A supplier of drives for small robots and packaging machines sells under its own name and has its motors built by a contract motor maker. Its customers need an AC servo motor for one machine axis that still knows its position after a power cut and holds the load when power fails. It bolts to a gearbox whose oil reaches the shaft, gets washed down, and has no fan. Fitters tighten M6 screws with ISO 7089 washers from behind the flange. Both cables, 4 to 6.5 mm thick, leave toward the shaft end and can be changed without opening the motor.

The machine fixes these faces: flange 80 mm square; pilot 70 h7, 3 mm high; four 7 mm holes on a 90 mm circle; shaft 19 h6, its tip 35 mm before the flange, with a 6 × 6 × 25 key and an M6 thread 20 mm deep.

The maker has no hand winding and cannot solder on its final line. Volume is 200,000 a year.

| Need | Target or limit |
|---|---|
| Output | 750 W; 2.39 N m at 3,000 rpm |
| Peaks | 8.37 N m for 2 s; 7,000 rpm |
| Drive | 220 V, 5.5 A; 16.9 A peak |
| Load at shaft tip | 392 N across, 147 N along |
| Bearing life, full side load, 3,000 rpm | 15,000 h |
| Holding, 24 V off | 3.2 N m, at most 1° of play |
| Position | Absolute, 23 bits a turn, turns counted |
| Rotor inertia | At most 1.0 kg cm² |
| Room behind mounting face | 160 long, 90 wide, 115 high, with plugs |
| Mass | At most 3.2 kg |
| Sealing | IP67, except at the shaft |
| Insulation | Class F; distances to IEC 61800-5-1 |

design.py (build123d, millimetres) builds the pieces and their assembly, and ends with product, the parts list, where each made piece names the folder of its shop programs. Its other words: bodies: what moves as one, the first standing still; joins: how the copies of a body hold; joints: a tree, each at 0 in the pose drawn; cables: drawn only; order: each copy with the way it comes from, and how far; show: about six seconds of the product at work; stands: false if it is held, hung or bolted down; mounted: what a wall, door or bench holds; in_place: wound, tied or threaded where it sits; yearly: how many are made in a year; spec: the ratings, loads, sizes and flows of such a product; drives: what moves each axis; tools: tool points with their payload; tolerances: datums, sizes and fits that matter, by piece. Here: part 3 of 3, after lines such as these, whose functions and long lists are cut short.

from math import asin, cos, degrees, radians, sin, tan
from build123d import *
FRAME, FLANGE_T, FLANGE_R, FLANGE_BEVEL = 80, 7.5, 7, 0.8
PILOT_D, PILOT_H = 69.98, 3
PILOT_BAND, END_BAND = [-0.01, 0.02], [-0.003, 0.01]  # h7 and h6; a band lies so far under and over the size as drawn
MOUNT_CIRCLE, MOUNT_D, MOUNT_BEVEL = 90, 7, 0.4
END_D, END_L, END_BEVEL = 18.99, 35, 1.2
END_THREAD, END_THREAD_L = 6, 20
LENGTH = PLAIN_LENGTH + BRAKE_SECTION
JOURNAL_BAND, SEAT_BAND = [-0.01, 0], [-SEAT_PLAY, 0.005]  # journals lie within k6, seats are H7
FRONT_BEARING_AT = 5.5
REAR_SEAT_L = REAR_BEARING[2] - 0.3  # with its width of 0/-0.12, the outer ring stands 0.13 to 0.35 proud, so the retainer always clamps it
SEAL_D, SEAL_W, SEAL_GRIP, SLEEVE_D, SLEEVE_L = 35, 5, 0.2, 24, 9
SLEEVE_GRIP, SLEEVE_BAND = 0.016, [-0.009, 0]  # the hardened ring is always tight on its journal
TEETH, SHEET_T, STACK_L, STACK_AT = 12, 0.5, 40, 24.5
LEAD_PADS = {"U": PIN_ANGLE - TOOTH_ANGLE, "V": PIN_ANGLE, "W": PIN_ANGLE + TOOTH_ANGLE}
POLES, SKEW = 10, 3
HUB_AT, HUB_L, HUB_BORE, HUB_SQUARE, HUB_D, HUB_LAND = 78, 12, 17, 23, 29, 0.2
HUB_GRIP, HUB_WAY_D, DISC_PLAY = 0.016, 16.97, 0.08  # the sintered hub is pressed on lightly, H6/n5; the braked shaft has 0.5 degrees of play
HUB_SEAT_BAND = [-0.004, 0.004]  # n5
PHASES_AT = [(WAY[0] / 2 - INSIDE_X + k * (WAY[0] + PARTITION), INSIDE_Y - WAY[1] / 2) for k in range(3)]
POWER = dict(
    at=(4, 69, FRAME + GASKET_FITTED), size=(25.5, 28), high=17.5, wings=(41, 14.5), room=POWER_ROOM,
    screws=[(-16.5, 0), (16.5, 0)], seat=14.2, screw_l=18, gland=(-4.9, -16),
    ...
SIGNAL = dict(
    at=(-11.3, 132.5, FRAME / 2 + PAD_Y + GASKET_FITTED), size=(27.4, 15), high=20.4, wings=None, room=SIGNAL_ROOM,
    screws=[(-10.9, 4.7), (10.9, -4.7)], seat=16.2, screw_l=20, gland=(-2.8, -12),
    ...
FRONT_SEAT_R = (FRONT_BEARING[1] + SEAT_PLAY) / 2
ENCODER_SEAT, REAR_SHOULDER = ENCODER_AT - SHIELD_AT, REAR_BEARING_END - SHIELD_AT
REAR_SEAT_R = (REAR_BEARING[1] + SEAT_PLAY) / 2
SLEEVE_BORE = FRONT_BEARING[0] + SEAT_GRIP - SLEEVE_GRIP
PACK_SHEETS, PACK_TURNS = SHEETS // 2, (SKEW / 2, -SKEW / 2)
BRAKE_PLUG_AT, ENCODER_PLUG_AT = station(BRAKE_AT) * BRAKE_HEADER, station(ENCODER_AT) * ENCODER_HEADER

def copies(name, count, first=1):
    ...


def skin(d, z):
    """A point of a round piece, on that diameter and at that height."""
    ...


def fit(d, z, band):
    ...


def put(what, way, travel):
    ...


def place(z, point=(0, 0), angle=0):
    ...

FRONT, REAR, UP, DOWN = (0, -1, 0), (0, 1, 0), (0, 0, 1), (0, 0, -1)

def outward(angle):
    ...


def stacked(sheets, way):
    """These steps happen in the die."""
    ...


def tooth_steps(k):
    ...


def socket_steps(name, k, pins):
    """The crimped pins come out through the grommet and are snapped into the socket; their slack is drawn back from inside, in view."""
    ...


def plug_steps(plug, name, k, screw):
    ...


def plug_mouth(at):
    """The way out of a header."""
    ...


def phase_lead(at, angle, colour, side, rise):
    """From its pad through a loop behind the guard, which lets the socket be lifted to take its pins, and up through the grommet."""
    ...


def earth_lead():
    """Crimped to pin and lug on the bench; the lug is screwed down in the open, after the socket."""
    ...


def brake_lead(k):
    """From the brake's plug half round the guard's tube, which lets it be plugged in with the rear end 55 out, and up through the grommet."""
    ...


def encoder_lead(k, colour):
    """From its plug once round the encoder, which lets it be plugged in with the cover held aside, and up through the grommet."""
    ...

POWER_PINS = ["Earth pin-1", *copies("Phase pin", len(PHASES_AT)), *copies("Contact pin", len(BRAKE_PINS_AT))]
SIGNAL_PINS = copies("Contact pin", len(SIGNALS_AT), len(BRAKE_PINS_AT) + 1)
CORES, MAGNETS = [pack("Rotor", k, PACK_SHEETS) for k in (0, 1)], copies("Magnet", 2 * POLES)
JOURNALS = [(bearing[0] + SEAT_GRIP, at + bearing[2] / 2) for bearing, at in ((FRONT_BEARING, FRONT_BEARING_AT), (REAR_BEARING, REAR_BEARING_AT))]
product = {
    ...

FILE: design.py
    # The drive is a unit of its own, with the fuse, the overload trip and the stop input. All leads are FEP wire for 600 V, crimped to the sockets' pins.
    # Motor rail: three phases from the drive, 220 V, 4.4 A rated and 16.9 A for 2 s; the 20 A phase pins, by leads of 0.75 mm2 to the connection board.
    # Earth: the earth pin, by a lead of 0.75 mm2 to a lug under a screw of its own in the housing.
    # Brake rail: 24 V, 0.42 A from the drive's brake output; the two small power pins, by leads of 0.2 mm2 to the brake's plug. Without it the brake holds.
    # Encoder rail: 5 V, 0.1 A from the drive, and 3.6 V from the battery in the cable; encoder pins 5 V, 0 V, data +, data -, battery +, battery -, shield, to the encoder's plug.
    "cables": [
        *(phase_lead(at, LEAD_PADS[phase], *way) for at, (phase, *way) in zip(PHASES_AT, (("U", "red", -1, 4.4), ("V", "white", -1, 6.2), ("W", "black", 1, 6.2)))),
        earth_lead(),
        brake_lead(0),
        brake_lead(1),
        *(encoder_lead(k, colour) for k, colour in enumerate(("red", "black", "blue", "purple", "brown", "orange", "grey"))),
    ],
    # The stator is soaked in class F resin and cured before it goes in, and the rotor magnetised and balanced; these are no steps here
    "order": [
        *(tooth_steps(k) for k in range(TEETH)),
        {"group": "stator", "steps": [{"put": ["@tooth 1"]}, *(put(f"@tooth {k + 1}", REAR, 60) for k in range(1, TEETH)), put(copies("Phase insulator", TEETH), REAR, 60),
                                      put("Connection board-1", REAR, 10), put("Lead guard-1", REAR, 10), {"put": ["Stator tape-1"], "in_place": "wound"}]},
        {"group": "front pack", "steps": stacked(CORES[0], REAR)},
        {"group": "rear pack", "steps": stacked(CORES[1], FRONT)},
        {"group": "rotor", "steps": [
            {"put": ["Shaft-1"]}, put("Balance plate-1", REAR, 110), put("@front pack", REAR, 110), put("@rear pack", REAR, 90), put("Balance plate-2", REAR, 70),
            *(put(name, outward(PACK_TURNS[k // POLES] + k * 360 / POLES - 90), 5) for k, name in enumerate(MAGNETS)),
            {"put": ["Rotor wrap-1"], "in_place": "wound"},
            put("Brake key-1", (-1, 0, 0), 10), put("Brake hub-1", REAR, 55), put("Circlip-1", REAR, 40),
            # Front bearing and sleeve are pressed on after balancing, while the shaft stands on the anvil by its rear shoulder
            put(["Front bearing inner ring-1", "Front bearing outer ring-1"], FRONT, 55), put("Seal sleeve-1", FRONT, 45)]},
        # The brake's disc is centred and clocked on a gauge, and its springs hold it so until the rotor comes
        {"group": "rear end", "steps": [
            {"put": ["Rear shield-1"]}, put("Body O-ring-2", FRONT, 10), put(["Rear bearing inner ring-1", "Rear bearing outer ring-1"], FRONT, 20),
            put("Bearing retainer-1", FRONT, 10), put(copies("Retainer screw", 3), REAR, 20),
            put(["Brake-1", "Brake disc-1"], FRONT, 10), put(copies("Brake screw", 3), REAR, 25),
            put("Brake lead plug-1", plug_mouth(BRAKE_PLUG_AT), 8)]},
        {"group": "front end", "steps": [{"put": ["Front shield-1"]}, put("Body O-ring-1", REAR, 12), put("Wave spring-1", REAR, 20)]},
        {"group": "cover", "steps": [{"put": ["Encoder cover-1"]}, *socket_steps("Encoder", 2, SIGNAL_PINS)]},
        # The stator is clocked by its back grooves, pinned, and wired while both ends of the housing are open
        {"put": ["Housing-1"]},
        put("@stator", FRONT, 80),
        put("Stator pin-1", UP, 10),
        *socket_steps("Power", 1, POWER_PINS),
        put("Earth washer-1", UP, 10),
        put("Earth lug-1", UP, 10),
        put("Earth screw-1", UP, 10),
        put("@rear end", REAR, 55),
        put(copies("Rear screw", 4), REAR, 20),
        # The rotor goes in between a mandrel in its M6 thread and a centre in its tail, which keep it off the teeth until the front shield is on.
        # A tube round that centre backs the rear bearing's inner ring, through the shield's lip.
        # The keyway clocks the hub; the journal leads it by 3, and the brake is released as the hub meets its disc
        put("@rotor", FRONT, 130),
        put("@front end", FRONT, 55),
        put(copies("Front screw", 4), FRONT, 20),
        put("Oil seal-1", FRONT, 40),
        put(["Encoder body-1", "Encoder board-1", "Encoder disc-1"], REAR, 15),
        put("Hub screw-1", REAR, 20),
        put(copies("Encoder screw", 3), REAR, 25),
        put("Dust cap-1", REAR, 10),
        put("Encoder lead plug-1", plug_mouth(ENCODER_PLUG_AT), 8),
        put("Cover O-ring-1", REAR, 20),
        put("@cover", REAR, 20),
        put(copies("Cover screw", 4), REAR, 25),
        put("Rating plate-1", (1, 0, 0), 5),
        put("Warning label-1", UP, 5),
        *plug_steps(POWER, "Power", 1, "Plug screw"),
        *plug_steps(SIGNAL, "Encoder", 2, "Encoder plug screw"),
        put("Key-1", (-1, 0, 0), 10),
    ],
    "show": [*({"move": {"shaft": angle}, "seconds": 0.5} for angle in (90, 180, 270, 360)), {"move": {"shaft": 1440}, "seconds": 2.5, "steady": True}, {"move": {"shaft": 0}, "seconds": 2}],
    "tolerances": {
        "Shaft": {"datums": [skin(*JOURNALS[0])], "features": [
            *(fit(*journal, JOURNAL_BAND) for journal in JOURNALS), fit(END_D, -END_L / 2, END_BAND), fit(HUB_BORE + HUB_GRIP, HUB_AT + HUB_L / 2, HUB_SEAT_BAND)]},
        "Seal sleeve": {"datums": [skin((SLEEVE_BORE + SLEEVE_D) / 2, SLEEVE_L), skin(SLEEVE_BORE, SLEEVE_L / 2)], "features": [fit(SLEEVE_BORE, SLEEVE_L / 2, SLEEVE_BAND)]},
        "Brake hub": {"features": [fit(HUB_BORE, HUB_L / 2, "H6")]},
        "Front shield": {"features": [fit(PILOT_D, -PILOT_H / 2, PILOT_BAND), fit(2 * FRONT_SEAT_R, FRONT_BEARING_AT, SEAT_BAND)]},
        "Rear shield": {"features": [fit(2 * REAR_SEAT_R, REAR_SHOULDER - REAR_SEAT_L / 2, SEAT_BAND)]},
    },
    "stands": False,
    "mounted": ["Front shield-1"],
    "spec": {
        "size": [FRAME, LENGTH + END_L, None],
        "grams": 2880,
        "volts": 220, "watts": 750, "ip": 67,  # from the drive, not the mains; at the shaft; with cables in the glands and except at the shaft
        "mates": [["Front shield-1", f"PCD {MOUNT_CIRCLE}"], ["Shaft-1", f"M{END_THREAD}"]],
        "loads": [{"on": "Shaft-1", "newtons": 392, "way": [0, 0, -1], "at": place(-END_L)}, {"on": "Shaft-1", "newtons": 147, "way": list(REAR), "at": place(-END_L)},
                  {"joint": "shaft", "newton_metres": 8.37}],
    },
}
